Hi, we need a countertop ice and drinks dispenser for drive-through restaurants. One person should be able to fill a cup with ice, add one of eight soft drinks, and put on a lid and straw without taking a step. Staff tip ready-made ice in at the top. It should hold at least 70 kg and give one of four ice portions at a press. Cups are up to 165 mm tall and at least 90 mm across the mouth; their lids are 118 and 94 mm across. Drinks must pour at 4.5 °C or colder, also in the rush, with water and syrup coming in at 24 °C.

The machine may be 920 mm wide, 1,050 deep and 1,250 high, with free air above it for filling, and has to stay under 140 kg empty. It stands on the 4 inch legs with 3/8-16 studs that we stock. The post-mix valves we buy are 75 mm wide and run on 24 V AC. Everything comes from below: eight syrups in 1/4 inch hose, water at up to 9 bar in 3/8 inch hose from our existing pump deck (which has the level control), CO2 at 5 bar, a 1 inch drain hose, and a 120 V, 60 Hz, 15 A socket. Staff have wet hands, so nothing they touch may carry more than 24 V. Fingers will go up the ice outlet: nothing may close on one with more than 50 N, and the ice machinery must stop when somebody opens it up. Managers want to lock it at night. One day the drain will block, and the full drip tray must hold, with four full cups on it.

We'll build 2,000 a year, at about $2,800 each. We're a sheet-metal shop with an assembly line. There's no money for press tools, and we have only two skilled welders.

# The design

**1. The rush sets the cooling**

A valve pours about 90 mL/s. Cooling that from 24 to 4.5 °C takes 0.09 × 4.19 × 19.5 = 7.4 kW while it runs. The socket gives 120 × 15 = 1.8 kW, so a compressor would need a large cold store as well. The ice is already in the machine, so it cools the drinks too.

Ice drops onto an aluminium plate, 711 × 483 mm and 28 mm thick, cast round stainless tubes. Water runs through about 3.1 m of 3/8 inch tube in the plate, is carbonated, and returns through another 4.4 m. Each syrup has its own 1/4 inch coil. The plate slopes 10 degrees, so meltwater runs forward through two drains into the drip tray. Foam surrounds it.

**2. A bin floor that feeds two ways**

Ice must leave forwards into a cup and backwards onto the plate. The round floor therefore leans 30 degrees. Its front edge is at 675 mm, above the outlet, and its rear edge at 445 mm, above the plate. A level floor at 675 would lose 115 mm on average over the leaning floor's 0.144 m² of plan, about 17 litres, or need a higher filling edge.

I estimate the bin at 150 litres, or 85 kg at 0.57 kg/L. It is a 5 mm polyethylene liner in foam. A stainless bin would need long food-grade seams from our two welders, and an injection mould of this size is too dear for 2,000 a year. Rotational moulding gives round corners from a cheap tool.

**3. Keeping the ice moving**

Ice bridges, so gravity alone won't feed it. Four 8 mm stainless paddles turn at 12 rpm, 7 mm above the floor, and two uprights break the ice above them. The gearmotor gives 50 N·m, which is 200 N at the 250 mm tip radius.

The motor hangs on a 3 mm steel channel across the cabinet, which also props the floor. With all 850 N of ice on its middle, the channel sags 850 × 710³ / (48 × 210,000 × 163,000) = about 0.2 mm, so the paddles stay clear. An acetal spacer between floor and channel keeps the cold from the steel and drains any leak at the shaft seal before it reaches the gearbox.

**4. A portion gate that is safe for fingers**

A gate across the chute opens for a stored time per portion. A motor and crank would need limit switches and could stop half open in a power cut. CO2 is already here, so a 3/4 inch air cylinder moves the gate 63.5 mm, and its end caps set both ends of travel.

- Opening, at 3 bar on the rod side: 253 mm² × 0.3 = 76 N.
- Shutting, at 1 bar on the full bore: 285 mm² × 0.1 = about 28 N.

The gate is 4 mm thick with tumbled edges, and speed controllers throttle it. Without power, a spring returns the solenoid valve, and the gas shuts the gate. The chute is clear plastic and 80 mm wide at the mouth, inside the narrowest cup.

**5. Carbonating beside the ice**

The carbonator is a 101.6 × 1.6 mm stainless tube with welded flat ends, lying level on the plate. Its relief valve opens at 12 bar. The shell then sees 1.2 × 49.2 / 1.6 = 37 MPa, and the 6 mm rear end about 1.24 × 1.2 × (49/6)² = 99 MPa. The front end is 12 mm thick, to hold the threads of six fittings.

**6. Eight valves set the width**

The valves stand at 76.2 mm pitch, four on each side of the chute, with 108 mm between the inner two. That takes 715 mm, so the cabinet is 762 mm wide.

There is no welded frame. A 2 mm galvanised base carries the legs, and a 1 mm stainless wrapper is screwed round it. At 1.5 mm the wrapper's 1.86 m² would add 7 kg. Two 4 mm stainless arms run forward from the base to carry the tray.

**7. Lids, straws and keys at hand height**

Three large lid tubes and one small one hang on the front cover, with the controls and straw holder between them. Lips in the collars leave 112 and 88 mm openings, so the 118 and 94 mm lids rest until pulled. The cover is only 1 mm sheet, so a bracket behind the control housing takes the push on the keys to the electrical box.

**8. Guards that don't rely on the controller**

Three reed sensors, two at the lid and one at the chute cover, lie in series in the supply of the motor relay's and gate valve's coils. An open guard stops the agitator and lets the gate shut. A key switch cuts the 24 V to the valves and the main board. Inside the machine, mains runs only behind the panels, to the box and the motor.

**Making it**

- Cabinet, panels, brackets, gate: laser and brake, without press tools. Bend radii are at least the sheet's thickness, and corners are relieved.
- Bin: rotationally moulded, then opened on a router.
- Lid: thermoformed ABS, with draft and shallow grips.
- Tray, chute, housings, valve covers, collars: injection moulded, with even walls and draft.
- Cold plate: gravity die cast round its coils, whose ends lie in the parting.
- Lid tubes: extruded, sawn and routed.
- Insulation: moulded foam, with thick walls.
- Skilled welding: kept to the carbonator, drink lines, agitator and the valve panel's stiffener.

**Bought**

Valves, gearmotor, cylinder and its solenoid valve, tank fittings, hoses and clamps, transformer, relay, switches, sensors, legs and fasteners.

**Assembly**

1. Fit legs and tray arms to the base.
2. Screw on the insulated cold plate with its manifold, then its foam cover and the carbonator.
3. Lower the wrapper over them and screw it down.
4. Lower in the valve panel with its hoses, and clamp their lower ends through the open front.
5. Lower in the bin with its motor and channel, then fit the agitator.
6. Bolt on the chute with its gate, then fit the valve covers and electrical box.
7. Tilt in the splash panel and fit the tray.
8. Hang the built-up front cover on its two pins and press it home to set the control bracket. Take it off, tighten the bracket, and screw the cover on.
9. Add the cup rest and lid, then test, since the ice drive won't run with the lid off.

**Check against the brief**

- Space: met as drawn. 828 of 920 mm wide over the side guards, 943 of 1,050 deep over the lid tubes, 1,111 of 1,250 high before the bin is raised.
- Mass: about 120 kg by estimate; to be weighed. Each 10 mm that longer coils add to the plate's thickness weighs 0.711 × 0.483 × 0.01 × 2,700 = 9.3 kg, so they have less than 20 mm.
- Ice: about 85 kg by estimate; to be tested.
- Eight drinks, four portion keys, lids and straws at the front: met, all within about 800 mm, so nobody takes a step.
- Cups: met for 165 mm. There is 186 mm under the chute's rear lip and 246 mm under the nozzles.
- 4.5 °C: missed in the worst rush. I expect about 4 °C for 355 mL cups at two a minute, but up to 6.3 °C for 900 mL cups drawn one after another. This needs a draw test. The right-hand syrup coil lies mostly beside the ice, which doesn't help. The plate must get longer coils and ice over its full width. It fills the cabinet, so the carbonator must go above the ice and the bin be raised to clear it, for which 1,250 − 1,111 = 139 mm is free; the tube length is to be worked out for 900 mL cups, and will cost some weight.
- Finger: met, 28 N against a limit of 50 when shutting; opening draws the gate away.
- Guards: met. The agitator stops. A gate that stands open still shuts once, with 285 mm² × 0.1 = 28 N of the 50 N allowed on a finger, and then stays shut, which also holds back the ice.
- Night lock: met, as the key switch stops valves, gate and agitator. 24 V limit: met at the keys and valves by the 24 V transformer; wrapper and front cover are earthed.
- Supply lines, drain and socket: met, with 1/4 and 3/8 inch barbs, 17 bar hose for the water's 9, a 26.8 mm spigot for the 1 inch hose, and about 350 W of the socket's 1,800.
- Legs: met, with 3/8-16 weld nuts in the base. There is 102 mm under the base, but 97 under the tray's skirt, which must end 5 mm higher to leave 4 inches for cleaning.
- Blocked drain: about 9 litres, the tray, its rest and four cups make 170 N. The arms see about 45 MPa, and 304 yields at about 205; the plastic tray at its screws is to be tested.
- $2,800: not costed; the parts list must be priced before release. The rotationally moulded bin, untooled sheet parts and screwed cabinet serve it.
- Two welders: not shown. 49 skilled joints a machine make 98,000 a year. Time them, and if they take too long, buy the coils with their barbs welded on.

Still open: 50 N·m isn't proven against a full bin of clumped ice. Measure the torque there before release; if it needs more, the gearmotor must be stronger. A weak spot I accept: the chute cover needs a screwdriver for cleaning. Ice goes in 1,078 mm above the counter, and higher once the bin is raised, so staff need a step. That one I don't accept, since somebody could fall with a pail of ice: the machine must come with a railed platform, high enough to tip the ice in below shoulder height, and moved away after filling, since it stands where drinks are served.

**Next**

The new ice well, the shorter tray skirt and the platform aren't yet in the model that follows, and all four points hold up its release:

1. Size and redraw the coils and ice well, with the carbonator and bin above them, then run the draw test.
2. Open each guard while the gate stands open, and measure its push as it shuts.
3. Get the buyer's counter height and settle the platform.
4. End the tray's skirt 5 mm higher, measure the agitator's torque in clumped ice, and price the parts list.

design.py (build123d, millimetres) builds the pieces and their assembly, and ends with product, the parts list, where each made piece names the folder of its shop programs. Its other words: bodies: what moves as one, the first standing still; joins: how the copies of a body hold; joints: a tree, each at 0 in the pose drawn; holds_by: the pair that keeps a setting, or hand, or load; loose: taken away before the rest moves; stops: copies that meet at the end of a range; cables: drawn only; order: each copy with the way it comes from, and how far; show: about six seconds of the product at work; limbs: a latch, tab or flap that bends as part of its piece; carries: the load of its use; yearly: how many are made in a year; spec: the ratings, loads, sizes and flows of such a product; turn: leaves its place by turning. Part 1 of 3:

FILE: design.py
"""Countertop ice and beverage dispenser: eight post-mix valves, an agitated ice hopper and an air-driven portion gate."""
import math
from functools import cache
from itertools import pairwise

from build123d import *


UP, DOWN, FRONT, BACK, RIGHT, LEFT = (0, 0, 1), (0, 0, -1), (0, -1, 0), (0, 1, 0), (1, 0, 0), (-1, 0, 0)
SIDES = (-1, 1)
CUT, COMMON = Mode.SUBTRACT, Mode.INTERSECT


def facing(way, *points):
    """Places at the points, with their z axes pointing that way."""
    return [Location(Plane(point, z_dir=way)) for point in points]


def spot(place):
    return place.position


def mirrored(*points):
    return [(side * x, *rest) for x, *rest in points for side in SIDES]


def outward(*points):
    """Places on both sides of the product that face away from its middle."""
    return [facing(RIGHT if point[0] > 0 else LEFT, point)[0] for point in mirrored(*points)]


def within(frame, places):
    return [frame * place for place in places]


def sunk(places, depth):
    return [place * Pos(0, 0, -depth) for place in places]


def behind(places, grip):
    """Where nuts stand on the far side of what screws at these places hold."""
    return [place * Rot(180, 0, 0) for place in sunk(places, grip)]


# Sheet, walls and screw holes
SKIN, PANEL, STEEL, HEAVY, ARM = 1, 1.5, 2, 3, 4
WALL, DRAFT = 3, 0.7
GASKET, SQUEEZED, LOCK_WASHER = 2.4, 1.6, 0.7  # sponge sheet as cut and as bolted down, and toothed washers
CLEAR, PILOT = 4.5, 3.2  # M4 and no. 8 tapping screws
SMALL_CLEAR, SMALL_PILOT = 4, 2.8  # no. 6 tapping screws
M5_CLEAR, M6_CLEAR, M4_CLINCH, M5_CLINCH = 5.5, 6.6, 5.4, 6.4

# Cabinet
HALF, DEPTH, TOP = 381, 538, 1063
LEG, LEG_THREAD, LEG_NUT = 102, 9.525, 12.5  # 3/8-16 UNC studs
SUPPLY_Y, SUPPLY_SLOT, CORD_X = 24, (104, 26), -25  # the supply lines come up through slots in the base
SUPPLY_SLOTS = [(-253.4 + 152.4 * k, SUPPLY_Y) for k in range(4)]  # each under two syrup inlets
CORD_HOLE, GROMMET_HOLE = facing(UP, (CORD_X, SUPPLY_Y, LEG + STEEL)), 22
LEGS = facing(UP, *mirrored((339, 30, LEG), (339, DEPTH - 30, LEG)))
BASE_RIM, SCREW_LINE = LEG + 30, LEG + 13
FLANGE, FRONT_FLANGE, FLANGE_X = 24, 45, 369  # the wrapper's flanges, and the screws in the front ones
WRAPPER_SCREWS = outward(*[(HALF, y, SCREW_LINE) for y in (55, 272, 489)]) + facing(BACK, *mirrored((200, DEPTH, SCREW_LINE)))
KEY_SWITCH, KEY_THREAD, KEY_FLATS = facing(RIGHT, (HALF, 40, 472)), 19, 16  # the double-D hole of a cam lock

# Valve panel, splash panel and side guards
PANEL_SPACER = 55  # hexagon spacers between the wrapper and the panels
PANEL_Y, PANEL_LOW, PANEL_TOP, SPLASH_LOW = -PANEL_SPACER - PANEL, 455, 538, 192
PANEL_SCREWS = facing(FRONT, *mirrored((FLANGE_X, PANEL_Y, PANEL_LOW + 9), (FLANGE_X, PANEL_Y, PANEL_TOP - 9)))
SPLASH_SCREWS = facing(FRONT, *mirrored((FLANGE_X, PANEL_Y, 222), (FLANGE_X, PANEL_Y, 430)))
STIFFENER = (720, 10, 30, 1.5, 2.5)  # length, depth, height, wall and corner radius of the tube behind both panels
GUARD_OUT, GUARD_FRONT, GUARD_BACK, GUARD_MID, GUARD_HALF = 33, -199, -53, 349, 120
GUARD_STUDS = behind(outward(*[(HALF, -38, GUARD_MID + z) for z in (-50, 50)]), 0)

# Valves, from the middle of each one's lower edge on the panel
VALVE_PITCH, FIRST_VALVE, VALVE_Z, VALVE_HALF, VALVE_DECK = 76.2, 91.4, 480, 37.6, 27
VALVE_X = sorted(side * (FIRST_VALVE + k * VALVE_PITCH) for side in SIDES for k in range(4))
VALVES = [Pos(x, PANEL_Y, VALVE_Z) for x in VALVE_X]
NOSE = Pos(0, -127, VALVE_DECK) * Rot(-10, 0, 0)  # the seam between the two covers
COVER_WALL, COVER_TOP = 2, 82
LEVER_PIVOT, LEVER_SWING, LEVER_LENGTH = (0, -65, -5), 12, 180
BLOCK_SCREWS = facing(BACK, *mirrored((26, PANEL, 28)))
HOOD_SCREW, CAP_SCREW = facing(FRONT, (0, 0, 12)), facing(DOWN, (0, 8, 0.06 - VALVE_DECK))  # from the seam

# Front cover, from the middle of its top edge, and what hangs on it
LEAN, COVER_FRONT, COVER_LENGTH, COVER_BEND = 11.3, -261.5, 450, 12
FACE = Pos(0, COVER_FRONT, TOP) * Rot(LEAN, 0, 0)
COVER_FLANGE = 50  # reaches under the hopper's deck
COVER_SCREWS = facing(FRONT, *mirrored((FLANGE_X, -SKIN, 565)))
COVER_PINS = facing(FRONT, *mirrored((FLANGE_X, SKIN, 1035)))  # the cover hangs on these while it is screwed on
PANEL_NUTS, CABINET_NUTS = behind(PANEL_SCREWS + SPLASH_SCREWS, SKIN - PANEL_Y), behind(COVER_SCREWS, 2 * SKIN)
WRAPPER_EARTH, COVER_EARTH = facing(FRONT, (-346, SKIN, 690)), facing(FRONT, (-FLANGE_X, 0, 720))
LARGE, SMALL, TUBE_LENGTH, TUBE_TOP, SOCKET = 134, 110, 412, 24, 27
TUBES = [(-332, LARGE), (-186.5, LARGE), (332, LARGE), (186.5, SMALL)]
SLOT_WIDTH, SLOT_LENGTH, SLOT_DEPTHS = 25, 150, (114, 291)
SPACER, SPACER_WIDTH, SPACER_LENGTH, SPACER_DEPTH = 4, 52, 252, 206  # the plate behind each tube
TUBE_HOLES = (147, 297)  # reached through the slots
TUBE_SPOTS = facing(FRONT, *[(x, 0, TUBE_TOP - s) for x, _ in TUBES for s in TUBE_HOLES])
HOUSING_W, HOUSING_H, HOUSING_D, HOUSING_TOP, HOUSING_R, HOUSING_FLANGE = 228, 159, 78, -248, 12, 134
HOUSING = Pos(0, 0, HOUSING_TOP - HOUSING_H / 2) * Rot(90, 0, 0)
HOUSING_STUDS = facing(DOWN, *mirrored((124, -55, 0), (124, 55, 0)))
HOLDER = Pos(0, 0, HOUSING_TOP) * Rot(DRAFT, 0, 0)
HOLDER_BACK, HOLDER_FRONT = 209, 110
HOLDER_SCREWS = facing(UP, *mirrored((57, -42, WALL)))

# Controls, from the middle of the housing's back
SWITCH_Y, SWITCH_FLOOR, BUTTON_THREAD = 53, HOUSING_D - 8, 22
ROCKERS = [(-59, 22, 20, 33), (59, 27, 12, 26)]  # x, cut-out's width and height, pocket's height
PAD_Y, PAD_W, PAD_H, PAD_FLOOR, PAD = -24, 178, 90, HOUSING_D - 5, 2
SIZE_KEYS = [(x, -45) for x in (-60, -20, 20, 60)]
UPPER_ROW = -1
PROGRAM_KEY, ARROW_KEYS, BAR, LAMP = (-62, UPPER_ROW), [(-26, UPPER_ROW), (-2, UPPER_ROW)], (46, UPPER_ROW), (72, UPPER_ROW)
KEYS = [*SIZE_KEYS, PROGRAM_KEY, *ARROW_KEYS]
PEGS = [Pos(x, PAD_Y + y) for x in (-82, 0, 82) for y in (-39, 39)]  # hold the keypad
BOARD, BOARD_TOP, KEY_SWITCH_H, KEY_TRAVEL = 1.6, HOUSING_D - 17, 5, 0.5
PANEL_PADS, PAD_PITCH = [(x, 12) for x in (-50, -14, 10, 24)], 4.2  # for the wires of a rocker, the button, its lamp and the other rocker
CONTROL_PIN = (5, -61)  # for the cable from the main board
BOARD_SPOTS = [(x, y) for x in (-82, -40, 40, 82) for y in (-62, -17) if abs(x) < 50 or y > -50]

# Lid
LID_WALL, LID_LOW, LID_HIGH, LID_EDGE = 2.7, 32, 48, 8
LID_LIP = (-HALF - 1, HALF + 1, COVER_FRONT - 2, DEPTH + 1, 13)
GRIP_Y, GRIP_LENGTH, GRIP_WIDTH, GRIP_DEPTH = (-146, -94), 259, 38, 18

# Drip tray and cup rest
TRAY_HALF, TRAY_LOW, TRAY_TOP, TRAY_FLOOR, TRAY_FRONT, TRAY_TOE, TRAY_RIM = HALF - 0.6, 97, 188, 125, -257, -225, 10
TRAY_FLARE, TRAY_PULL, TRAY_DRAIN = 1, 21, (240, -110, TRAY_FLOOR)
TRAY_BACK = PANEL_Y + 10  # the basin reaches under the splash panel
ARM_X, ARM_LOW, ARM_HEIGHT = HALF - SKIN - STEEL, LEG + 4.5, 24
TRAY_SCREWS = outward(*[(TRAY_HALF + 0.8, y, SCREW_LINE) for y in (-162, -22)])
ARM_STUDS = behind(outward(*[(ARM_X, y, SCREW_LINE) for y in (22, 112)]), -STEEL)
REST = Pos(0, -155.5, 189.5) * Rot(-13, 0, 0)
REST_X, REST_Y, REST_ROD, REST_WIRE, WIRE_LENGTH, CROSSBAR_X = 352, 90, 6.35, 2.7, 190, 51
WIRE_X = sorted([-32, 0, 32] + [side * (70 + 12.7 * k) for side in SIDES for k in range(22)])
FOOT_X, FOOT_WIRE = 255, 4

# Ice chute, from the middle of its mouth
CHUTE = Pos(0, -166, 415)
CHUTE_R, CHUTE_HIGH, CHUTE_BACK, CHUTE_FLANGE, CHUTE_FLANGE_HALF = 40, 240, 23, 94, 61
CHUTE_SILL = 141  # the flange's lower edge, which presses the gasket below the flare of the hopper's outlet
EARS, EAR_X, EAR_DEPTH = (44, 90), 46, 4
FINGER_Z, FINGER_REACH = 94.5, 30  # the tabs by which the cover is held
EAR_SCREWS = facing(FRONT, *mirrored(*[(EAR_X, -EAR_DEPTH, z) for z in EARS]))
SENSOR = facing(FRONT, (-EAR_X - 2, 0, 22))
BOSSES = [*((ear, 8) for ear in sunk(EAR_SCREWS, EAR_DEPTH)), (*SENSOR, 11.5)]  # place and diameter
GATE, GATE_Z, GATE_TAB, STROKE, ROD_Z, BULKHEAD, GUIDE = 4, 33, 46, 63.5, 18, 132, 36
ROD, CYLINDER_NOSE, JAM_NUT = 6.35, 15.875, 4  # 1/4-28 rod and 5/8-18 nose of a 3/4 inch air cylinder
CYLINDER_PORTS = facing(RIGHT, (0, 0, 10), (0, 0, 102))
ENCLOSURE_SCREWS = facing(BACK, *mirrored((34, GUIDE + 1 + STEEL, ROD_Z)))

# Hopper and agitator, from the middle of the leaning floor
BOWL = Pos(0, 240, 560) * Rot(-30, 0, 0)
LINER, FOAM, FLOOR_R, BIN_HALF, BIN_FRONT, BIN_BACK = 5, 19, 230, 330, -42, DEPTH - 49
RIM_HALF, RIM_FRONT, RIM_BACK, DOME = 375, spot(CHUTE).Y + CHUTE_FLANGE + SQUEEZED, DEPTH - 6, 21
DECK_FRONT, DECK_HALF, CURB = -237, 360.5, 15  # the rim runs on over the electrical bay, and its curb locates the lid
OUTLET_Z, OUTLET_W, OUTLET_H, OUTLET_R, OUTLET_FLANGE, FLANGE_HOLE = 611, 70, 80, 8, (124, 118, 10), 5
GASKET_SILL = -50  # from the outlet's middle: the gasket's window reaches below the flare, so that meltwater runs on into the chute
BUMPS = outward((BIN_HALF, 150, 980), (BIN_HALF, 380, 980))  # the foam jackets hang on these
DROP_Y, DROP_Z, DROP_W, DROP_L, JACKET_TOP = 400, 345, 180, 100, TOP - 10
RIM_SCREWS = facing(UP, *mirrored(*[(x, y, TOP + LINER) for x, y in ((365, 40), (365, DEPTH / 2), (365, DEPTH - 40), (150, DEPTH - 16))]))
DECK_SCREWS = facing(UP, *mirrored((300, DECK_FRONT + 15, TOP + LINER)))  # hold the front cover's top
LID_SENSORS, LID_SENSOR_TOP = facing(UP, *mirrored((330, -50, TOP + LINER))), 32  # one of them opens whichever edge of the lid is raised
OUTLET_BOLTS = facing(FRONT, *mirrored(*[(53, RIM_FRONT - SQUEEZED - 4, OUTLET_Z + z) for z in (-28, 34)]))
SHAFT, SHAFT_HOLE, SHAFT_HEX, SEAL, SEAL_WIDTH, MOTOR_FLANGE, MOTOR_PILOT = 20, 24, 17, 30, 7, 11, 40
RING, RING_D, RING_THREAD, RING_Z = 15, 130, 9.5, 3.8
RING_GASKET, RING_GASKET_BORE, SPIGOT, PILOT_LENGTH, WEEP = 5, 116, 60, 5, 6
CRADLE_TOP, CRADLE_HALF, CRADLE_WIDTH, CRADLE_DEPTH, SHELF = -LINER - FOAM, 355, 160, 50, (52, 128, 50)  # the shelves' reach, length and height
MOTOR_FACE = CRADLE_TOP - HEAVY
MOTOR_SCREWS = facing(DOWN, *mirrored(*[(38, y, MOTOR_FACE - MOTOR_FLANGE) for y in (-38, 38)]))
CRADLE_SCREWS = facing(UP, *mirrored(*[(CRADLE_HALF - 12, y, CRADLE_TOP) for y in (-52, 52)]))
WEEP_HOLE = facing(BACK, (0, RING_D / 2, CRADLE_TOP + WEEP))
HUB_D, HUB_HEX, HUB_Z, HUB_LENGTH, PADDLE = 50, SHAFT_HEX + 0.3, 20, 45, 8
UPRIGHT_R, UPRIGHT_LEG, UPRIGHT_WALL, UPRIGHT_LENGTH, DISK_D, DISK_SKIRT = 65, 30, 4, 290, 230, 11
PADDLES = [Rot(0, 0, angle) for angle in (45, 135, 225, 315)]
UPRIGHTS = [place * Pos(UPRIGHT_R, PADDLE / 2, HUB_Z) for place in PADDLES[::2]]

# Cold plate of 19 x 28 inches, from the middle of its lower front edge
SLOPE, PLATE_Y = 10, 48
PLATE = Pos(0, PLATE_Y, 178) * Rot(SLOPE, 0, 0)
PLATE_W, PLATE_L, PLATE_T, PLATE_RIM, RIM_WIDTH, ICE_RIGHT = 711, 483, 28, 50, 14, 205
ICE_TOP, PLATE_COVER_TOP, TAP_DEPTH = 100, 118, 11.5
SYRUP_D, SYRUP_WALL, SYRUP_LAYER, SYRUP_PITCH = 6.35, 0.7, 20.5, 19
LANE_X = [VALVE_X[0] + k * VALVE_PITCH for k in range(8)]
WATER_D, WATER_WALL, WATER_LAYER, WATER_Y, WATER_MARGIN = 9.53, 0.9, 8.5, 10, 28
WATER_IN, WATER_OUT, WATER_PITCH, WATER_PASSES = -253, 305, 36, 5  # chills the water before the carbonator
SODA_IN, SODA_PITCH, SODA_PASSES = 268, 40, 10  # chills the soda after it
SODA_OUT = SODA_IN - SODA_PITCH * (SODA_PASSES - 1)
WATER_TAILS = (WATER_IN, WATER_OUT, SODA_IN, SODA_OUT)
DRAIN_D, DRAIN_HOLE, DRAIN_LENGTH = 15.88, 16, 100
DRAINS = facing(FRONT, *mirrored((FIRST_VALVE + VALVE_PITCH, RIM_WIDTH, PLATE_T + 8.5)))
TUB_FLOOR, TUB_HALF, TUB_FRONT, TUB_BACK, PLATE_SPACER = 20, 376, -12, PLATE_L + 20, 16  # the foam round the plate
HATCH = (52, 230, 92)  # half width, length and sill of the way into the ice well
BEARERS = [(80, 1), (472, -1)]  # each web's y, and the way its foot points
BEARER_SPOTS = [(339, 15), (339, 442)]
PLATE_SCREWS = facing(DOWN, *mirrored(*[(x, y, -TUB_FLOOR - STEEL) for x, y in BEARER_SPOTS]))
BEARER_SCREWS = facing(DOWN, *mirrored(*[(x, y + 16 * way, LEG) for y, way in BEARERS for x in (300,)]))
PLUMB = spot(Rot(-SLOPE, 0, 0) * Pos(UP))  # upright, as the cold plate sees it


def tail(x, y, layer):
    """The point of a layer of the cold plate that lies at y of the cabinet."""
    return Vector(x, (y - PLATE_Y + layer * PLUMB.Y) / PLUMB.Z, layer)


# Carbonator, which lies level, from the middle of its front end, and the drink lines
TANK_D, TANK_WALL, TANK_LENGTH, TANK_THREAD = 101.6, 1.6, 380, 12
TANK_END, TANK_BACK, JET, PORT_SEAL = 12, 6, 3, 1.5
FITTING_THREAD = TANK_END + PORT_SEAL
TANK_X, TANK_Y, TANK_Z, BOSS_TOP = 280, 60, 352, 44
TANK = Pos(TANK_X, TANK_Y, TANK_Z)
TANK_IN, TANK_OUT = (WATER_OUT - TANK_X, 25), (SODA_IN - TANK_X, -34)  # water jets in above the upper level, soda leaves at the bottom
TANK_PORTS = facing(FRONT, *[(x, 0, z) for x, z in ((0, 10), (-27, -10), (0, 35), (-25, 25), TANK_IN, TANK_OUT)])  # first the probes, relief valve and gas
TANK_FEET = (TANK_Y + 18, TANK_Y + 345)  # each web's y
TANK_SCREWS = [Pos(tail(TANK_X + side * 58, y + 20, BOSS_TOP + STEEL)) for y in TANK_FEET for side in SIDES]
SYRUP_RISER, WATER_RISER, RISER_TOP, ELBOW_LOW, INLET_Z = (-12, -16), (12, -35), 290, 8, 162
PUSH_ON, BARB, BARB_SEAT, BARB_SOCKET = 20, 0.9, 2, 5  # a stem's length, what its ridges add to the hose's bore, its shoulder and its socket
HOSE_WALL, HOSE_LENGTH, SLEEVE_WALL, SLEEVE_START = 2.4, VALVE_Z + ELBOW_LOW + PUSH_ON - RISER_TOP - BARB_SEAT, 6.35, 13
HOSES = [Pos(valve + x, y, RISER_TOP + BARB_SEAT) for x, y in (SYRUP_RISER, WATER_RISER) for valve in VALVE_X]
LINK_WALL, LINK_LENGTH, ELBOW_DROP = 2.8, 91, 9
LINKS = [Pos(TANK_X + x, WATER_Y, TANK_Z + z - ELBOW_DROP - LINK_LENGTH) for x, z in (TANK_IN, TANK_OUT)]
STUB_HOLE, TUBE_HOLE, STUB_SEAT = 6.4, 9.6, 5
HEADER_D, HEADER_WALL, HEADER_HALF, HEADER_Z, HEADER_INLET, BRACKET_Z = 15.88, 1.2, 355, 230, -195, 256
BRACKET_SCREWS = facing(FRONT, *mirrored((FLANGE_X + 1, -STEEL, BRACKET_Z)))

# Electrical box, from the middle of its back wall
BOX_Y, BOX_Z, BOX_HALF, BOX_H, BOX_D = -76, 820, 280, 180, 90
BOX = Pos(0, BOX_Y - PANEL, BOX_Z) * Rot(90, 0, 0)
HANGER_SCREWS = facing(FRONT, *mirrored(*[(349, -STEEL, BOX_Z + z) for z in (-45, 45)]))
BOX_SCREWS = facing(UP, *mirrored((266, -45, 0), (266, 45, 0)))
BOX_LID_SCREWS = [place for side in SIDES for place in facing((0, side, 0), *mirrored((200, side * (BOX_H / 2 + PANEL + 0.2), BOX_D - 12)))]
BRACE_BACK, BRACE_KNEE, BRACE_NECK, BRACE_WING, BRACE_LIP = -85, -126, 72, 45, 20  # the control bracket under the box
BRACE_SCREWS = facing(DOWN, *mirrored((60, -102, BOX_Z - BOX_H / 2 - STEEL)))
STANDOFF = 10
SOLENOID, TERMINALS, RELAY, TRANSFORMER, CAPACITOR, MAIN_BOARD = Pos(-205, 0), Pos(-115, 45), Pos(-115, -35), Pos(-10, 10), Pos(75, 30), Pos(175, 10, STANDOFF - PANEL)
UNIT_FEET = [(SOLENOID, 28), (TERMINALS, 28), (RELAY, 28), (TRANSFORMER, 46)]  # half the distance between each one's screws
UNIT_SCREWS = [unit * Pos(side * x, 0, STEEL) for unit, x in UNIT_FEET for side in SIDES]
MAIN_W, MAIN_H = 90, 100
MAIN_SPOTS = mirrored((MAIN_W / 2 - 5, -MAIN_H / 2 + 5), (MAIN_W / 2 - 5, MAIN_H / 2 - 5))
TERMINAL_ROW, TERMINAL_PITCH, HEADER_PITCH = -43, 5, 2.5  # the main board's connectors, each from its first pin
SUPPLY_X, COIL_X, HARNESS_PIN, SENSOR_PIN = -31, (-9, 13), (37, 4), (37, -28)
EARTH_STUD = [Pos(-50, -65, -PANEL)]
GLAND, GROMMETS = facing(FRONT, (-150, -BOX_H / 2, 40)), facing(FRONT, *[(x, -BOX_H / 2, 40) for x in (-235, 100, 235)])
PLUG_HALF = 13
PLUG = Pos(CORD_X, 200, PLUG_HALF)  # lies under the cabinet
CORD_LOOP = [(CORD_X, 130), (-280, 130), (-280, 470), (200, 470), (200, 90), (CORD_X, 90), (CORD_X, SUPPLY_Y)]  # 6 feet of cord lie round it


# Shapes that many pieces share
def rounded_line(points, radii):
    """A line through the points, with a radius at each inner one."""
    points = [Vector(p) for p in points]
    edges, here = [], points[0]
    for a, b, c, r in zip(points, points[1:], [*points[2:], None], [*radii, 0]):
        into, out = (b - a).normalized(), (c - b).normalized() if r else None
        reach = r * math.tan(math.radians(into.get_angle(out) / 2)) if r else 0
        if (b - into * reach - here).length > 0.001:
            edges.append(Edge.make_line(here, b - into * reach))
        here = b + out * reach if r else b
        if r:
            edges.append(Edge.make_tangent_arc(b - into * reach, into, here))
    return Wire(edges)


def outline(*corners):
    """A face from corners (u, v) or (u, v, radius)."""
    points, radii = [Vector(c[:2]) for c in corners], [c[2] if c[2:] else 0 for c in corners]
    into, out = points[0] - points[-1], points[1] - points[0]
    start = points[0] - into.normalized() * radii[0] * math.tan(math.radians(into.get_angle(out) / 2))
    face = Face(rounded_line([start, *points, start], radii) if radii[0] else rounded_line([*points, start], radii[1:]))
    return face if face.normal_at().Z > 0 else -face


def oblong(u0, u1, v0, v1, r=0):
    return outline((u0, v0, r), (u1, v0, r), (u1, v1, r), (u0, v1, r))

def bent(t, *corners, r=None):
    """The section of sheet t thick that lies left of the line through the corners, with inside radius r."""
    line = [Vector(c) for c in corners]
    ways = [(b - a).normalized() for a, b in pairwise(line)]
    lefts = [Vector(-way.Y, way.X) for way in ways]
    other = [p + (a + b) * (t / (1 + a.dot(b))) for p, a, b in zip(line, lefts[:1] + lefts, lefts + lefts[-1:])]
    radii = lambda side: [0, *((r or t) + t * (side * a.cross(b).Z > 0) for a, b in pairwise(ways)), 0]
    return outline(*[(p.X, p.Y, k) for p, k in [*zip(line, radii(1)), *reversed([*zip(other, radii(-1))])]])

def prism(axis, start, end, face, mode=Mode.ADD, frame=Location(), taper=0):
    """Extrudes a face along X (drawn in y, z), Y (in x, z) or Z (in x, y)."""
    plane, way = {"X": (Plane.YZ, RIGHT), "Y": (Plane.XZ, BACK), "Z": (Plane.XY, UP)}[axis]
    lying = plane.location * face
    lying = lying if lying.normal_at().dot(Vector(way)) * (end - start) > 0 else -lying
    return extrude(frame * Pos(Vector(way) * start) * lying, abs(end - start), taper=taper, mode=mode)


def holes(places, d, depth=4):
    with Locations(*places):
        Hole(d / 2, depth)


def post(d, start, end, places=(Location(),), mode=Mode.ADD, taper=0):
    """Round posts or bores along the z axes of the places."""
    for place in places:
        prism("Z", start, end, Face(Wire.make_circle(d / 2)), mode, place, taper)


def make_round(d, length, bore=0):
    """A length of rod or tube, or a washer."""
    with BuildPart() as piece:
        post(d, 0, length)
        if bore:
            post(bore, 0, length, mode=CUT)
    return piece.part


def make_cut_length(d, length, wall=0):
    return make_round(d, length, d - 2 * wall if wall else 0)


def make_bent_tube(points, r, d, wall=0):
    """Rod or tube through the points, with bends of radius r."""
    with BuildPart() as tube:
        with BuildSketch(Plane(points[0], z_dir=Vector(points[1]) - Vector(points[0]))):
            Circle(d / 2)
            if wall:
                Circle(d / 2 - wall, mode=CUT)
        sweep(path=rounded_line(points, [r] * (len(points) - 2)))
    return tube.part


def side_view(place):
    return place.position.Y, place.position.Z


def double_d(play):
    return Face(Wire.make_circle((KEY_THREAD + play) / 2)).intersect(oblong(-20, 20, -(KEY_FLATS + play) / 2, (KEY_FLATS + play) / 2)).faces()[0]


# Cabinet
def make_base():
    half, front, back = HALF - SKIN, SKIN, DEPTH - SKIN
    with BuildPart() as base:
        prism("Y", front + 6, back - 6, bent(STEEL, (-half, BASE_RIM), (-half, LEG), (half, LEG), (half, BASE_RIM)))
        prism("X", 20 - half, half - 20, bent(STEEL, (front, BASE_RIM), (front, LEG), (back, LEG), (back, BASE_RIM)))
        with BuildSketch(Plane.XY.offset(LEG)):
            with Locations(*SUPPLY_SLOTS):
                RectangleRounded(*SUPPLY_SLOT, 10)
        extrude(amount=STEEL, mode=CUT)
        holes(LEGS, LEG_NUT)
        holes(WRAPPER_SCREWS, PILOT)
        holes(BEARER_SCREWS, M5_CLEAR)
        holes(ARM_STUDS, 5)
        holes(CORD_HOLE, GROMMET_HOLE)
    return base.part


def make_wrapper():
    inner, low, flange_low = HALF - FRONT_FLANGE, LEG + 4, 212
    with BuildPart() as wrapper:
        prism("Z", low, TOP - 4, bent(SKIN, (inner, 0), (HALF, 0), (HALF, DEPTH), (-HALF, DEPTH), (-HALF, 0), (-inner, 0)))
        prism("Z", low, flange_low, oblong(-HALF, HALF, 0, 3), CUT)
        prism("Z", 950, TOP, oblong(FLANGE - HALF, HALF - FLANGE, 0, 3), CUT)  # room for the hopper
        prism("Y", 5, DEPTH - 5, bent(SKIN, (HALF, TOP - 20), (HALF, TOP), (HALF - FLANGE, TOP)))
        prism("Y", 5, DEPTH - 5, bent(SKIN, (FLANGE - HALF, TOP), (-HALF, TOP), (-HALF, TOP - 20)))
        prism("X", FLANGE + 5 - HALF, HALF - FLANGE - 5, bent(SKIN, (DEPTH, TOP - 20), (DEPTH, TOP), (DEPTH - FLANGE, TOP)))
        holes(WRAPPER_SCREWS, CLEAR)
        for place in WRAPPER_SCREWS[2:6:2]:  # open slots, which drop over their screws
            y = spot(place).Y
            prism("X", -HALF, HALF, oblong(y - CLEAR / 2, y + CLEAR / 2, low, SCREW_LINE), CUT)
        prism("Z", -SKIN, 0, double_d(0.4), CUT, KEY_SWITCH[0])
        holes(sunk(RIM_SCREWS, LINER) + HANGER_SCREWS + BRACKET_SCREWS, PILOT)
        holes(PANEL_NUTS, M5_CLINCH)
        holes(CABINET_NUTS, M4_CLINCH)
        holes(WRAPPER_EARTH + COVER_PINS, 4)
    return wrapper.part


def make_front_cover():
    top, low = side_view(FACE * Pos(0, COVER_BEND + 2, -3)), side_view(FACE * Pos(0, COVER_BEND + 2, -COVER_LENGTH))
    notch = COVER_FRONT + COVER_FLANGE - 1
    side = outline(top, low, (PANEL_Y - 2, low[1], 50), (PANEL_Y - 2, PANEL_TOP + 1), (-3, PANEL_TOP + 1), (-3, TOP - 4), (notch, TOP - 4), (notch, top[1]))
    with BuildPart() as cover:
        prism("X", HALF - SKIN, HALF, side)
        prism("Z", PANEL_TOP + 5, TOP - 4, bent(SKIN, (HALF, -20), (HALF, 0), (HALF - 22, 0)))
        prism("Y", COVER_FRONT + COVER_FLANGE + 2, -6, bent(SKIN, (HALF, TOP - 20), (HALF, TOP), (HALF - FLANGE - 4, TOP)))
        mirror(about=Plane.YZ)
        prism("Z", -COVER_LENGTH, -3, bent(SKIN, (-HALF, COVER_BEND + 2), (-HALF, 0), (HALF, 0), (HALF, COVER_BEND + 2), r=COVER_BEND), frame=FACE)
        prism("X", 17 - HALF, HALF - 17, bent(SKIN, (COVER_FRONT + COVER_FLANGE, TOP), (COVER_FRONT, TOP), side_view(FACE * Pos(0, 0, -20))))
        w, neck, sill = HOUSING_W / 2 + 0.5, CHUTE_R + 4, HOUSING_TOP - HOUSING_H - 0.5
        half = [(neck, -COVER_LENGTH - 1), (neck, sill, 3), (w, sill), (w, HOUSING_TOP + 0.5)]
        prism("Y", -1, 2, outline(*half, *[(-x, *rest) for x, *rest in half[::-1]]), CUT, FACE)
        holes(within(FACE, TUBE_SPOTS) + sunk(DECK_SCREWS, LINER), M4_CLINCH)
        holes(within(FACE * HOUSING, HOUSING_STUDS) + COVER_EARTH, 4)
        holes(COVER_SCREWS + COVER_PINS, CLEAR + 0.5)
    return cover.part


def make_valve_panel():
    with BuildPart() as panel:
        prism("Z", PANEL_LOW, PANEL_TOP - 4, bent(PANEL, (-HALF, 0), (-HALF, PANEL_Y), (HALF, PANEL_Y), (HALF, 0)))
        prism("X", 4 - HALF, HALF - 4, bent(PANEL, (PANEL_Y + 29, PANEL_TOP), (PANEL_Y, PANEL_TOP), (PANEL_Y, PANEL_LOW)))
        for valve in VALVES:
            prism("Y", 0, PANEL, oblong(-19, 19, 4, 48, 4), CUT, valve)
            holes(within(valve, BLOCK_SCREWS), CLEAR)
        holes(PANEL_SCREWS, M5_CLEAR)
    return panel.part


def make_stiffener():
    """Keeps the valve panel from twisting under the levers, and backs the splash panel's top edge."""
    length, deep, high, wall, r = STIFFENER
    with BuildPart() as tube:
        with BuildSketch(Plane.YZ):
            RectangleRounded(deep, high, r)
            RectangleRounded(deep - 2 * wall, high - 2 * wall, r - wall, mode=CUT)
        extrude(amount=length / 2, both=True)
    return tube.part


def make_splash_panel():
    with BuildPart() as panel:
        prism("Z", SPLASH_LOW, PANEL_LOW - 0.5, bent(PANEL, (-HALF, 0), (-HALF, PANEL_Y), (HALF, PANEL_Y), (HALF, 0)))
        prism("Y", PANEL_Y, PANEL_Y + PANEL, oblong(-CHUTE_R, CHUTE_R, spot(CHUTE).Z - 3, PANEL_TOP, 6), CUT)  # for the gate's cylinder
        holes(SPLASH_SCREWS, M5_CLEAR)
        holes(GUARD_STUDS, M5_CLEAR)
    return panel.part


def make_side_guard():
    """From the middle of its foot on the splash panel's side; the left one is the right one upside down."""
    out, half = GUARD_OUT, GUARD_HALF
    with BuildPart() as guard:
        hip = outline((4, GUARD_FRONT), (4, GUARD_BACK - 4), (43, GUARD_BACK + 24, 2), (43, PANEL_Y - 4, 2), (54, PANEL_Y - 4), (54, GUARD_FRONT))
        prism("Z", 0, PANEL, hip, frame=Pos(out, 0, half) * Rot(0, -135, 0))
        mirror(about=Plane.XY)
        prism("Y", GUARD_FRONT, GUARD_BACK - 4, bent(PANEL, (out - 5, -half - 5), (out, -half), (out, half), (out - 5, half + 5)))
        prism("Z", 4 - half, half - 4, bent(PANEL, (out, GUARD_BACK - 5), (out, GUARD_BACK), (0, GUARD_BACK + out), (0, GUARD_BACK + 7)))
        wing = outline((4, 4 - half), (38, -half - 22, 2), (38, half + 22, 2), (4, half - 4))
        prism("X", -PANEL, 0, wing, frame=Pos(out, GUARD_BACK) * Rot(0, 0, 45))
    return guard.part


@cache
def lid_crown(inset):
    """The lid's outside, or with an inset of one wall the room under it."""
    def plan(z, half, nose, front, back):
        corners = [(half - inset, back - inset, 12 - inset), (half - inset, -60, 400 - inset), (nose - inset, front + 1.2 * inset, 38 - inset)]
        return Pos(0, 0, z) * outline(*corners, *[(-x, y, r) for x, y, r in corners[::-1]])

    high, low, step = LID_HIGH - inset, LID_LOW - inset, 2 - inset / 2
    with BuildPart() as crown:
        loft([plan(0, HALF - 0.5, 366, -252, DEPTH - 0.5), plan(LID_HIGH + 2, HALF - 3, 363.5, -220, DEPTH - 3)], ruled=True)
        prism("X", -HALF, HALF, outline((-300, high), (step, high, 12 - inset), (step + 12, low, 12 + inset), (DEPTH, low), (DEPTH, 80), (-300, 80)), CUT)
        top = [face for face in crown.faces() if face.bounding_box().min.Z > low - 1]
        fillet([e for face in top for e in face.edges() if sum(e in other.edges() for other in top) == 1], LID_EDGE - inset)
        x, w = GRIP_LENGTH / 2 + 0.77 * inset, GRIP_WIDTH / 2 + 0.77 * inset
        for y in GRIP_Y:
            prism("Z", high, high - GRIP_DEPTH, oblong(-x, x, y - w, y + w, 16 + 0.77 * inset), CUT, taper=15)
        grips = crown.edges().filter_by(lambda e: abs(e.center().X) < x + 1 and -200 < e.center().Y < -50)
        fillet(grips.group_by(Axis.Z)[0], 8 + inset)
        fillet(crown.faces().sort_by(Axis.Z)[-1].inner_wires().edges(), LID_EDGE - inset)
    return crown.part


def make_lid():
    with BuildPart() as lid:
        prism("Z", 0, LID_WALL, oblong(*LID_LIP))
        add(lid_crown(0))
        add(lid_crown(LID_WALL), mode=CUT)
    return lid.part


# Drip tray and cup rest
def tray_skirt(inset):
    def plan(z, half, front, r):
        half, front, r = half - inset, front + 1.1 * inset, r - inset
        return Pos(0, 0, z) * outline((half, 0), (-half, 0), (-half, front, r), (half, front, r))

    with BuildPart() as skirt:
        loft([plan(TRAY_LOW, TRAY_HALF + TRAY_FLARE, TRAY_TOE, 27), plan(TRAY_TOP, TRAY_HALF, TRAY_FRONT, 38)], ruled=True)
        if inset:
            split(bisect_by=Plane.XY.offset(TRAY_TOP - inset), keep=Keep.BOTTOM)
        else:
            fillet(skirt.edges().group_by(Axis.Z)[-1].sort_by(Axis.Y)[:-1], 4)
    return skirt.part


def tray_basin(grow):
    """The basin, with a bay under each of the cold plate's drains."""
    def plan(z, shrink, front, r):
        k = grow - shrink
        half, back, bay = TRAY_HALF - TRAY_RIM + k, TRAY_BACK + k, spot(DRAINS[1]).X
        outer, inner = bay + 37 + k, bay - 37 - k
        corners = [(half, front - 1.2 * grow, r + grow), (half, back, 14 + grow)]
        corners += [(outer, back, 10 - grow), (outer, back + 26, 12 + grow), (inner, back + 26, 12 + grow), (inner, back, 10 - grow)]
        return Pos(0, 0, z) * outline(*corners, *[(-x, y, r) for x, y, r in corners[::-1]])

    with BuildPart() as basin:
        loft([plan(TRAY_FLOOR - grow, 3, TRAY_TOE + 13 + 0.6 * grow, 20), plan(TRAY_TOP, 0, TRAY_FRONT + TRAY_RIM, 28)], ruled=True)
        fillet(basin.edges().group_by(Axis.Z)[0], 4 + grow)
    return basin.part


TRAY_SPIGOT = [Pos(TRAY_DRAIN) * Rot(TRAY_PULL, 0, 0)]


@cache
def tray_hollow():
    with BuildPart() as hollow:
        add(tray_skirt(WALL))
        prism("Z", TRAY_LOW, TRAY_TOP, oblong(12 - TRAY_HALF, TRAY_HALF - 12, TRAY_BACK + 9, 0))
        add(tray_basin(WALL), mode=CUT)
    return hollow.part


@cache
def tray_moulding():
    with BuildPart() as tray:
        add(tray_skirt(0))
        add(tray_hollow(), mode=CUT)
        post(26.8, 5, -24, TRAY_SPIGOT, taper=DRAFT)  # stretches a 1 inch drain hose
        add(tray_basin(0), mode=CUT)
        post(19, 6, -25, TRAY_SPIGOT, CUT, -DRAFT)
    return tray.part


def make_drip_tray():
    with BuildPart() as tray:
        add(tray_moulding())
        holes(TRAY_SCREWS, M5_CLEAR)
    return tray.part


def make_tray_arm():
    """A flat bar that runs from the base's side flange out into the tray."""
    with BuildPart() as arm:
        prism("X", ARM_X - ARM, ARM_X, oblong(-172, 124, ARM_LOW, ARM_LOW + ARM_HEIGHT, 3))
        holes(ARM_STUDS + WRAPPER_SCREWS[:2], M5_CLEAR, 8)
        holes(TRAY_SCREWS, M5_CLINCH, 8)
    return arm.part


WIRE, CROSSBAR = (REST_WIRE, WIRE_LENGTH), (REST_ROD, 2 * REST_Y - REST_ROD)
REST_FRAME = ([(0.2, REST_Y), (REST_X, REST_Y), (REST_X, -REST_Y), (-REST_X, -REST_Y), (-REST_X, REST_Y), (-0.2, REST_Y)], 14, REST_ROD)


def rest_foot():
    """A wire from the frame's front bar down to the tray's floor and up to its rear bar."""
    bars = [spot(REST * Pos(0, y, 0)) for y in (-REST_Y, REST_Y)]
    knees = [Vector(0, y, TRAY_FLOOR + FOOT_WIRE / 2) for y in (TRAY_TOE + 19, TRAY_BACK - 13)]
    ends = [bar + (knee - bar).normalized() * ((REST_ROD + FOOT_WIRE) / 2) for bar, knee in zip(bars, knees)]
    seam = Vector(28, 0, 0)  # each end is welded along its bar
    return [ends[0] + seam, ends[0], *knees, ends[1], ends[1] - seam], 8, FOOT_WIRE


# Lid tubes, straw holder and controls
def make_lid_tube(d):
    """From the middle of its mouth."""
    with BuildPart() as tube:
        add(Pos(0, 0, -TUBE_LENGTH) * make_cut_length(d, TUBE_LENGTH, WALL))
        with BuildSketch(Plane.XZ):
            with Locations(*[(0, -depth) for depth in SLOT_DEPTHS]):
                SlotOverall(SLOT_LENGTH, SLOT_WIDTH, rotation=90)
        extrude(amount=d, mode=CUT)
        holes(facing(BACK, *[(0, d / 2, -depth) for depth in TUBE_HOLES]), CLEAR)
    return tube.part


def collar_room(d):
    r = d / 2
    with BuildPart() as room:
        with BuildSketch(Plane.XZ):
            add(outline((0, 0), (r + 0.35, 0), (r + 0.05, -SOCKET), (r - 5, -SOCKET), (r - 6, -48), (r - 11, -49), (r - 11.2, -52), (0, -52)))
        revolve()
    return room.part


def make_collar(d):
    """Two lips carry the stack of cup lids, and a finger reaches the lowest one through the arch."""
    r, lug, band = d / 2, 0.21 * d, SOCKET + WALL
    with BuildPart() as lugs:
        with BuildSketch(Plane.XZ):
            add(outline((r - 0.5, -band), (r + 2.8, -band), (r + 2.4, -61), (r - 0.1, -61)))
        revolve()
        half = [(lug + 2, -band), (lug, -60, 3), (lug - 9, -60, 3), (lug - 14, -band - 2, 8)]
        prism("Y", -d, d, outline(*half, *[(-x, *rest) for x, *rest in half[::-1]]), COMMON)
    with BuildPart() as collar:
        with BuildSketch(Plane.XZ):
            add(outline((0, 0), (r + 3.2, 0, 1), (r + 2.8, -band), (r - 2.4, -band), (r - 3.2, -52, 2), (0, -52)))
        revolve()
        prism("Y", -d, d, outline((-lug - 2.5, -band), (lug + 2.5, -band), (lug + 5, -53), (-lug - 5, -53)), CUT)
        add(collar_room(d), mode=CUT)
        add(lugs.part)
    return collar.part


def saddle(d):
    """The centre's y and the radius of the hollow that keeps a tube from rolling on its holder plate"""
    r = d / 2 + 0.2
    return -SPACER - r, r


def make_holder_plate(d):
    (y, r), low, high = saddle(d), -SPACER_DEPTH - SPACER_LENGTH / 2, SPACER_LENGTH / 2 - SPACER_DEPTH
    with BuildPart() as plate:
        prism("Z", low, high, oblong(-SPACER_WIDTH / 2, SPACER_WIDTH / 2, y, 0))
        post(2 * r, low, high, [Pos(0, y)], CUT)
        holes(facing(FRONT, *[(0, 0, -depth) for depth in TUBE_HOLES]), CLEAR, 5)
    return plate.part


def holder_body(inset):
    half, front, back = HOUSING_W / 2 - 0.8 - inset, inset - HOUSING_D, -0.5 - inset
    plan = outline((half, back, 6 - inset), (-half, back, 6 - inset), (-half, front, HOUSING_R - inset), (half, front, HOUSING_R - inset))
    with BuildPart() as body:
        prism("Z", inset, HOLDER_BACK + inset, plan, taper=-DRAFT)
        if inset:
            fillet(body.edges().group_by(Axis.Z)[0], 2.5)
    return body.part


HOLDER_EDGE = [(-100, HOLDER_FRONT), (-59, HOLDER_FRONT, 22), (-34, HOLDER_BACK - 7, 32), (4, HOLDER_BACK), (20, HOLDER_BACK)]


def make_straw_holder():
    with BuildPart() as divider:
        prism("Y", -HOUSING_D, -1, outline((-1.9, 1), (1.9, 1), (0.6, 142), (-0.6, 142)))
        prism("X", -5, 5, outline((-100, 0), (0, 0), (0, 141), (-4, 141), (-12, 102, 35), (-100, 102)), COMMON)
    with BuildPart() as holder:
        add(holder_body(0))
        add(holder_body(WALL), mode=CUT)
        prism("X", -HOUSING_W, HOUSING_W, outline(*HOLDER_EDGE, (20, 250), (-100, 250)), CUT)
        add(divider.part)
        holes(HOLDER_SCREWS, CLEAR)
    return holder.part


def housing_body(inset):
    """The housing's outside, or with an inset of one wall the room in it."""
    w, h = HOUSING_W / 2 - inset, HOUSING_H / 2 - inset
    pockets = [(x, SWITCH_Y, 40, high, SWITCH_FLOOR, 3) for x, _, _, high in ROCKERS] + [(0, PAD_Y, PAD_W + 7, PAD_H + 7, PAD_FLOOR, 7)]
    with BuildPart() as body:
        prism("Z", -SKIN - inset, HOUSING_D - inset, oblong(-w, w, -h, h), taper=DRAFT)
        fillet(body.edges().group_by(Axis.Z)[-1].filter_by(Axis.Y), HOUSING_R - inset)
        for x, y, wide, high, floor, r in pockets:
            prism("Z", HOUSING_D, floor - inset, oblong(x - wide / 2 - inset, x + wide / 2 + inset, y - high / 2 - inset, y + high / 2 + inset, r + inset), CUT, taper=12)
        post(37 + 2 * inset, HOUSING_D, SWITCH_FLOOR - inset, [Pos(0, SWITCH_Y)], CUT, 12)
    return body.part


@cache
def housing_moulding():
    bosses = [Pos(xy) for xy in BOARD_SPOTS]
    with BuildPart() as housing:
        add(housing_body(0))
        prism("Z", -SKIN, -SKIN - WALL, oblong(-HOUSING_FLANGE, HOUSING_FLANGE, -HOUSING_H / 2, HOUSING_H / 2, 2), taper=-2)  # lies behind the front cover
        add(housing_body(WALL), mode=CUT)
        post(7, PAD_FLOOR - WALL, BOARD_TOP, bosses, taper=1)
        post(2.3, BOARD_TOP, PAD_FLOOR - WALL, bosses, CUT)
        for x, wide, high, _ in ROCKERS:
            prism("Z", SWITCH_FLOOR - WALL, SWITCH_FLOOR, oblong(x - wide / 2, x + wide / 2, SWITCH_Y - high / 2, SWITCH_Y + high / 2), CUT)
        prism("Z", PAD_FLOOR - WALL, PAD_FLOOR, oblong(-14, 14, -4, 4, 1), CUT, Pos(BAR))
        holes([Pos(0, SWITCH_Y, SWITCH_FLOOR)], BUTTON_THREAD + 0.5)
        holes([Pos(*xy, PAD_FLOOR) for xy in (*KEYS, LAMP)], 8)
        holes(within(Pos(0, 0, PAD_FLOOR), PEGS), 4)
        holes(HOUSING_STUDS, CLEAR, 5)
    return housing.part

HOUSING_TOP_HOLES = within(HOUSING.inverse() * HOLDER, sunk(HOLDER_SCREWS, WALL))


def make_control_housing():
    with BuildPart() as housing:
        add(housing_moulding())
        holes(HOUSING_TOP_HOLES, CLEAR)
    return housing.part

def key_faces(grow):
    with BuildSketch() as keys:
        with Locations(*SIZE_KEYS):
            RectangleRounded(30 + 2 * grow, 32 + 2 * grow, 3 + grow)
        with Locations(PROGRAM_KEY):
            Circle(8.5 + grow)
        for (x, y), side in zip(ARROW_KEYS, SIDES):
            h, flat, tip = 8.5 + grow, x - side * (11 + grow), x + side * (11 + grow)
            add(outline((flat, y - h), (tip, y - h, h - 0.5), (tip, y + h, h - 0.5), (flat, y + h)))
    return keys.sketch


def make_keypad():
    with BuildPart() as pad:
        prism("Z", 0, PAD, oblong(-PAD_W / 2, PAD_W / 2, PAD_Y - PAD_H / 2, PAD_Y + PAD_H / 2, 5))
        extrude(key_faces(0), PAD + 1.2, dir=UP)
        extrude(key_faces(2.5), 1.2, dir=UP, mode=CUT)
        post(6, 1.2, BOARD_TOP + KEY_SWITCH_H + 0.2 - PAD_FLOOR, [Pos(xy) for xy in KEYS], taper=2)
        prism("Z", PAD, PAD + 1.2, oblong(-13.5, 13.5, -5, 5, 1), frame=Pos(BAR))
        post(5, PAD, PAD + 1.2, [Pos(LAMP)])
        post(3.9, 0, -WALL, PEGS)
        post(5, -WALL, -WALL - 3, PEGS, taper=20)
    return pad.part


def make_board(u0, u1, v0, v1, spots):
    with BuildPart() as board:
        prism("Z", 0, BOARD, oblong(u0, u1, v0, v1))
        holes([Pos(xy) for xy in spots], 3.2)
    return board.part


CONTROL_BOARD = (-88, 88, -68, 18, BOARD_SPOTS)
POWER_BOARD = (-MAIN_W / 2, MAIN_W / 2, -MAIN_H / 2, MAIN_H / 2, MAIN_SPOTS)


# Valve covers
def hood_body(inset):
    front = [side_view(NOSE * Pos(0, inset, z)) for z in (-10, COVER_TOP + 10)]
    top, back = VALVE_DECK + COVER_TOP - 3 - inset, -23.5 - inset
    with BuildPart() as body:
        prism("X", -VALVE_HALF, VALVE_HALF, outline(front[0], (back + 1, front[0][1]), (back, 68 - inset / 2, 20 - inset), (back - 26, top, 20 - inset), (front[1][0], top), front[1]))
        half = VALVE_HALF - inset
        prism("Y", -150, 0, outline((-half, VALVE_DECK), (half, VALVE_DECK), (half - 1, top, 5 - inset), (1 - half, top, 5 - inset)), COMMON)
    return body.part


def hood_openings():
    """The notch that straddles the valve, and the slot for the screw."""
    with BuildPart() as openings:
        prism("Y", -30, -20, outline((-33, VALVE_DECK), (33, VALVE_DECK), (32, 62, 3), (-32, 62, 3)))
        prism("Y", -1, 4, outline((-2.4, -1), (2.4, -1), (2, 14.2, 1.9), (-2, 14.2, 1.9)), frame=NOSE)
    return openings.part


def make_rear_valve_cover():
    with BuildPart() as hood:
        add(hood_body(0))
        add(hood_body(COVER_WALL), mode=CUT)
        add(hood_openings(), mode=CUT)
    return hood.part


def cap_body(inset):
    low, top = inset - VALVE_DECK, COVER_TOP - inset
    with BuildPart() as body:
        with BuildSketch(Plane.YZ):
            with BuildLine():
                brow = ThreePointArc((inset - 13, 0), (inset - 16, 38), (inset - 7, top - 0.3))
                Polyline(brow @ 1, (0, top), (0, low), (inset - 11.5, low + 0.3), (inset - 11.5, -1.5), brow @ 0)
            make_face()
        extrude(amount=VALVE_HALF, both=True)
        half = VALVE_HALF - 1.15 * inset
        prism("Z", low, top, outline((-half, 0), (half, 0), (half - 11, -19), (11 - half, -19)), COMMON)
    return body.part


def make_front_valve_cover():
    """From the seam."""
    with BuildPart() as cap:
        add(cap_body(0))
        add(cap_body(COVER_WALL), mode=CUT)
        prism("Y", 0, 13, oblong(-8, 8, -VALVE_DECK, COVER_WALL - VALVE_DECK), taper=0.55)  # a fork that is screwed under the valve
        prism("Y", 13, 5.5, oblong(-2.2, 2.2, -VALVE_DECK - 1, COVER_WALL - VALVE_DECK + 1), CUT, taper=1.5)
    return cap.part


# Ice chute and gate
CHUTE_SPINE = [(CHUTE_BACK, -36), (CHUTE_BACK, 108, 20), (CHUTE_FLANGE, CHUTE_SILL), (CHUTE_FLANGE, CHUTE_HIGH + 14)]
CHUTE_BOLTS = within(CHUTE.inverse(), OUTLET_BOLTS)


def chute_room():
    inner, back = CHUTE_R - WALL, CHUTE_BACK - WALL
    with BuildPart() as room:
        prism("X", -CHUTE_R, CHUTE_R, outline((0, -40), (back, -40), (back, 109.9, 23), (CHUTE_FLANGE, CHUTE_SILL + 3.3), (CHUTE_FLANGE, CHUTE_HIGH), (0, CHUTE_HIGH)))
        prism("Y", 0, CHUTE_FLANGE, oblong(-inner, inner, -60, CHUTE_HIGH - WALL), COMMON, taper=0.5)
    return room.part


def make_chute_body():
    ears = sunk(EAR_SCREWS, EAR_DEPTH)
    with BuildPart() as body:
        prism("Y", 0, CHUTE_FLANGE, oblong(-CHUTE_R, CHUTE_R, -60, CHUTE_HIGH), taper=-0.5)
        prism("Y", CHUTE_FLANGE, CHUTE_FLANGE - 4, oblong(-CHUTE_FLANGE_HALF, CHUTE_FLANGE_HALF, CHUTE_SILL, CHUTE_HIGH + 12, 5), taper=2)
        for place, d in BOSSES:  # each on a rib
            x, z = spot(place).X, spot(place).Z
            post(d, -CHUTE_BACK, 0, [place], taper=0.6)
            prism("Y", CHUTE_BACK, 0, oblong(x - math.copysign(10, x), x, z - 1.2, z + 1.2), taper=0.6)
        prism("X", -70, 70, outline((0, 0), (13, -7, 12), (CHUTE_BACK - WALL - 1, -35.5), *CHUTE_SPINE, (0, CHUTE_HIGH + 14)), COMMON)
        add(chute_room(), mode=CUT)
        prism("Y", CHUTE_BACK, GUIDE, oblong(0.2 - CHUTE_R, CHUTE_R - 0.2, GATE_Z - 3.5, GATE_Z + GATE + 3.5), taper=1)  # guides the gate
        prism("Y", CHUTE_BACK - WALL, GUIDE, oblong(-36.6, 36.6, GATE_Z - 0.6, GATE_Z + GATE + 0.6), CUT, taper=-0.5)
        post(9, CHUTE_BACK - GUIDE - 1 - STEEL, -STEEL, ENCLOSURE_SCREWS, taper=1)
        holes(ENCLOSURE_SCREWS, SMALL_PILOT, 15)
        holes(ears, SMALL_PILOT, CHUTE_BACK)
        post(6.5, 0, -CHUTE_BACK, SENSOR, CUT, 0.5)
        holes(CHUTE_BOLTS, CLEAR, 5)
    return body.part


def chute_front(r):
    with BuildPart() as front:
        with BuildSketch(Plane.XZ):
            add(outline((0, 0), (r, 0), (r, CHUTE_HIGH - CHUTE_R + r, r - 0.5), (0, CHUTE_HIGH - CHUTE_R + r)))
        revolve(revolution_arc=180, axis=Axis((0, 0, 0), DOWN))
    return front.part


def make_chute_cover():
    with BuildPart() as fingers:
        half = [(EAR_X + 2, 0), (EAR_X - 2, -FINGER_REACH, 4), (35, -FINGER_REACH, 3), (33, -18)]
        prism("Z", FINGER_Z, FINGER_Z + 4, outline(*half, *[(-x, *rest) for x, *rest in half[::-1]]))
        prism("Y", 0, -FINGER_REACH, oblong(-60, 60, FINGER_Z, FINGER_Z + 4), COMMON, taper=1)
    with BuildPart() as cover:
        add(chute_front(CHUTE_R))
        for place, d in BOSSES:
            x, z = spot(place).X, spot(place).Z
            prism("Y", 0, -EAR_DEPTH, oblong(math.copysign(CHUTE_R - WALL, x), x + math.copysign(d / 2 + 0.3, x), z - 5, z + 5, 2), taper=2)
        add(fingers.part)
        add(chute_front(CHUTE_R - WALL), mode=CUT)
        split(bisect_by=Plane.XY.rotated((-1, 0, 0)))
        holes(EAR_SCREWS, SMALL_CLEAR, 9)
        holes(SENSOR, 6.1, 3)
    return cover.part


GATE_HOLE = facing(BACK, (0, GATE_TAB + GATE, ROD_Z))


def gate_blank():
    r = CHUTE_R - WALL - 1
    with BuildPart() as gate:
        with BuildSketch(Plane.XY.offset(GATE_Z)):
            Circle(r)
            add(outline((-r, 0), (r, 0), (r, GATE_TAB - 7, 3), (-r, GATE_TAB - 7, 3)))
        extrude(amount=GATE)
        prism("X", -11, 11, bent(GATE, (GATE_TAB + GATE, ROD_Z - 9), (GATE_TAB + GATE, GATE_Z + GATE), (0, GATE_Z + GATE), r=1.25 * GATE))
    return gate.part


def make_gate():
    """Thick, so that its edge is blunt."""
    with BuildPart() as gate:
        add(gate_blank())
        holes(GATE_HOLE, M6_CLEAR, GATE)
    return gate.part


def make_enclosure():
    half, low, top, front = 24, 1, GATE_Z - 2, GUIDE + 1
    with BuildPart() as box:
        prism("Z", low + 6, top, bent(STEEL, (half + 17, front + STEEL), (half, front + STEEL), (half, front + 20)))
        mirror(about=Plane.YZ)
        prism("Y", front + 6, BULKHEAD - 4, bent(STEEL, (-half, top), (-half, low), (half, low), (half, top)))
        prism("X", 6 - half, half - 6, bent(STEEL, (front + 6, low), (BULKHEAD + STEEL, low), (BULKHEAD + STEEL, top + 1)))
        holes(ENCLOSURE_SCREWS, SMALL_CLEAR)
        holes(facing(BACK, (0, BULKHEAD, ROD_Z)), CYLINDER_NOSE + 0.3)
    return box.part


def make_chute_gasket():
    """Closed-cell EPDM sponge of food grade, which seals under the light load that the two plastic flanges bear."""
    (w, h, r), bolts = OUTLET_FLANGE, [Pos(spot(bolt).X, spot(bolt).Z - OUTLET_Z) for bolt in OUTLET_BOLTS]
    with BuildPart() as gasket:
        prism("Z", 0, GASKET, oblong(-w / 2, w / 2, -h / 2, h / 2, r))
        prism("Z", 0, GASKET, oblong(-OUTLET_W / 2, OUTLET_W / 2, GASKET_SILL, OUTLET_H / 2, OUTLET_R), CUT)
        holes(bolts, CLEAR)
    return gasket.part


# Hopper and agitator
def bowl(grow, top):
    """A cone of 45 degrees about the agitator, cut off by the cabinet's sides."""
    r = FLOOR_R + grow * math.tan(math.radians(22.5))
    with BuildPart() as body:
        with BuildSketch(Plane(BOWL * Plane.YZ.location)):
            add(outline((0, -grow), (r, -grow, 20 + grow), (r + 900, 900 - grow), (0, 900 - grow)))
        revolve(axis=BOWL.z_axis)
        half, front, back = BIN_HALF + grow, BIN_FRONT - grow, BIN_BACK + grow
        prism("Z", DROP_Z, top, outline((half, front), (half, back, 60 + grow), (-half, back, 60 + grow), (-half, front)), COMMON)
        fillet([e for e in body.edges(Select.NEW) if e.center().Z < top - 1], 15 + grow)
    return body.part


def bumps(grow):
    post(70 + 0.63 * grow, grow, grow + 8, BUMPS, taper=55)
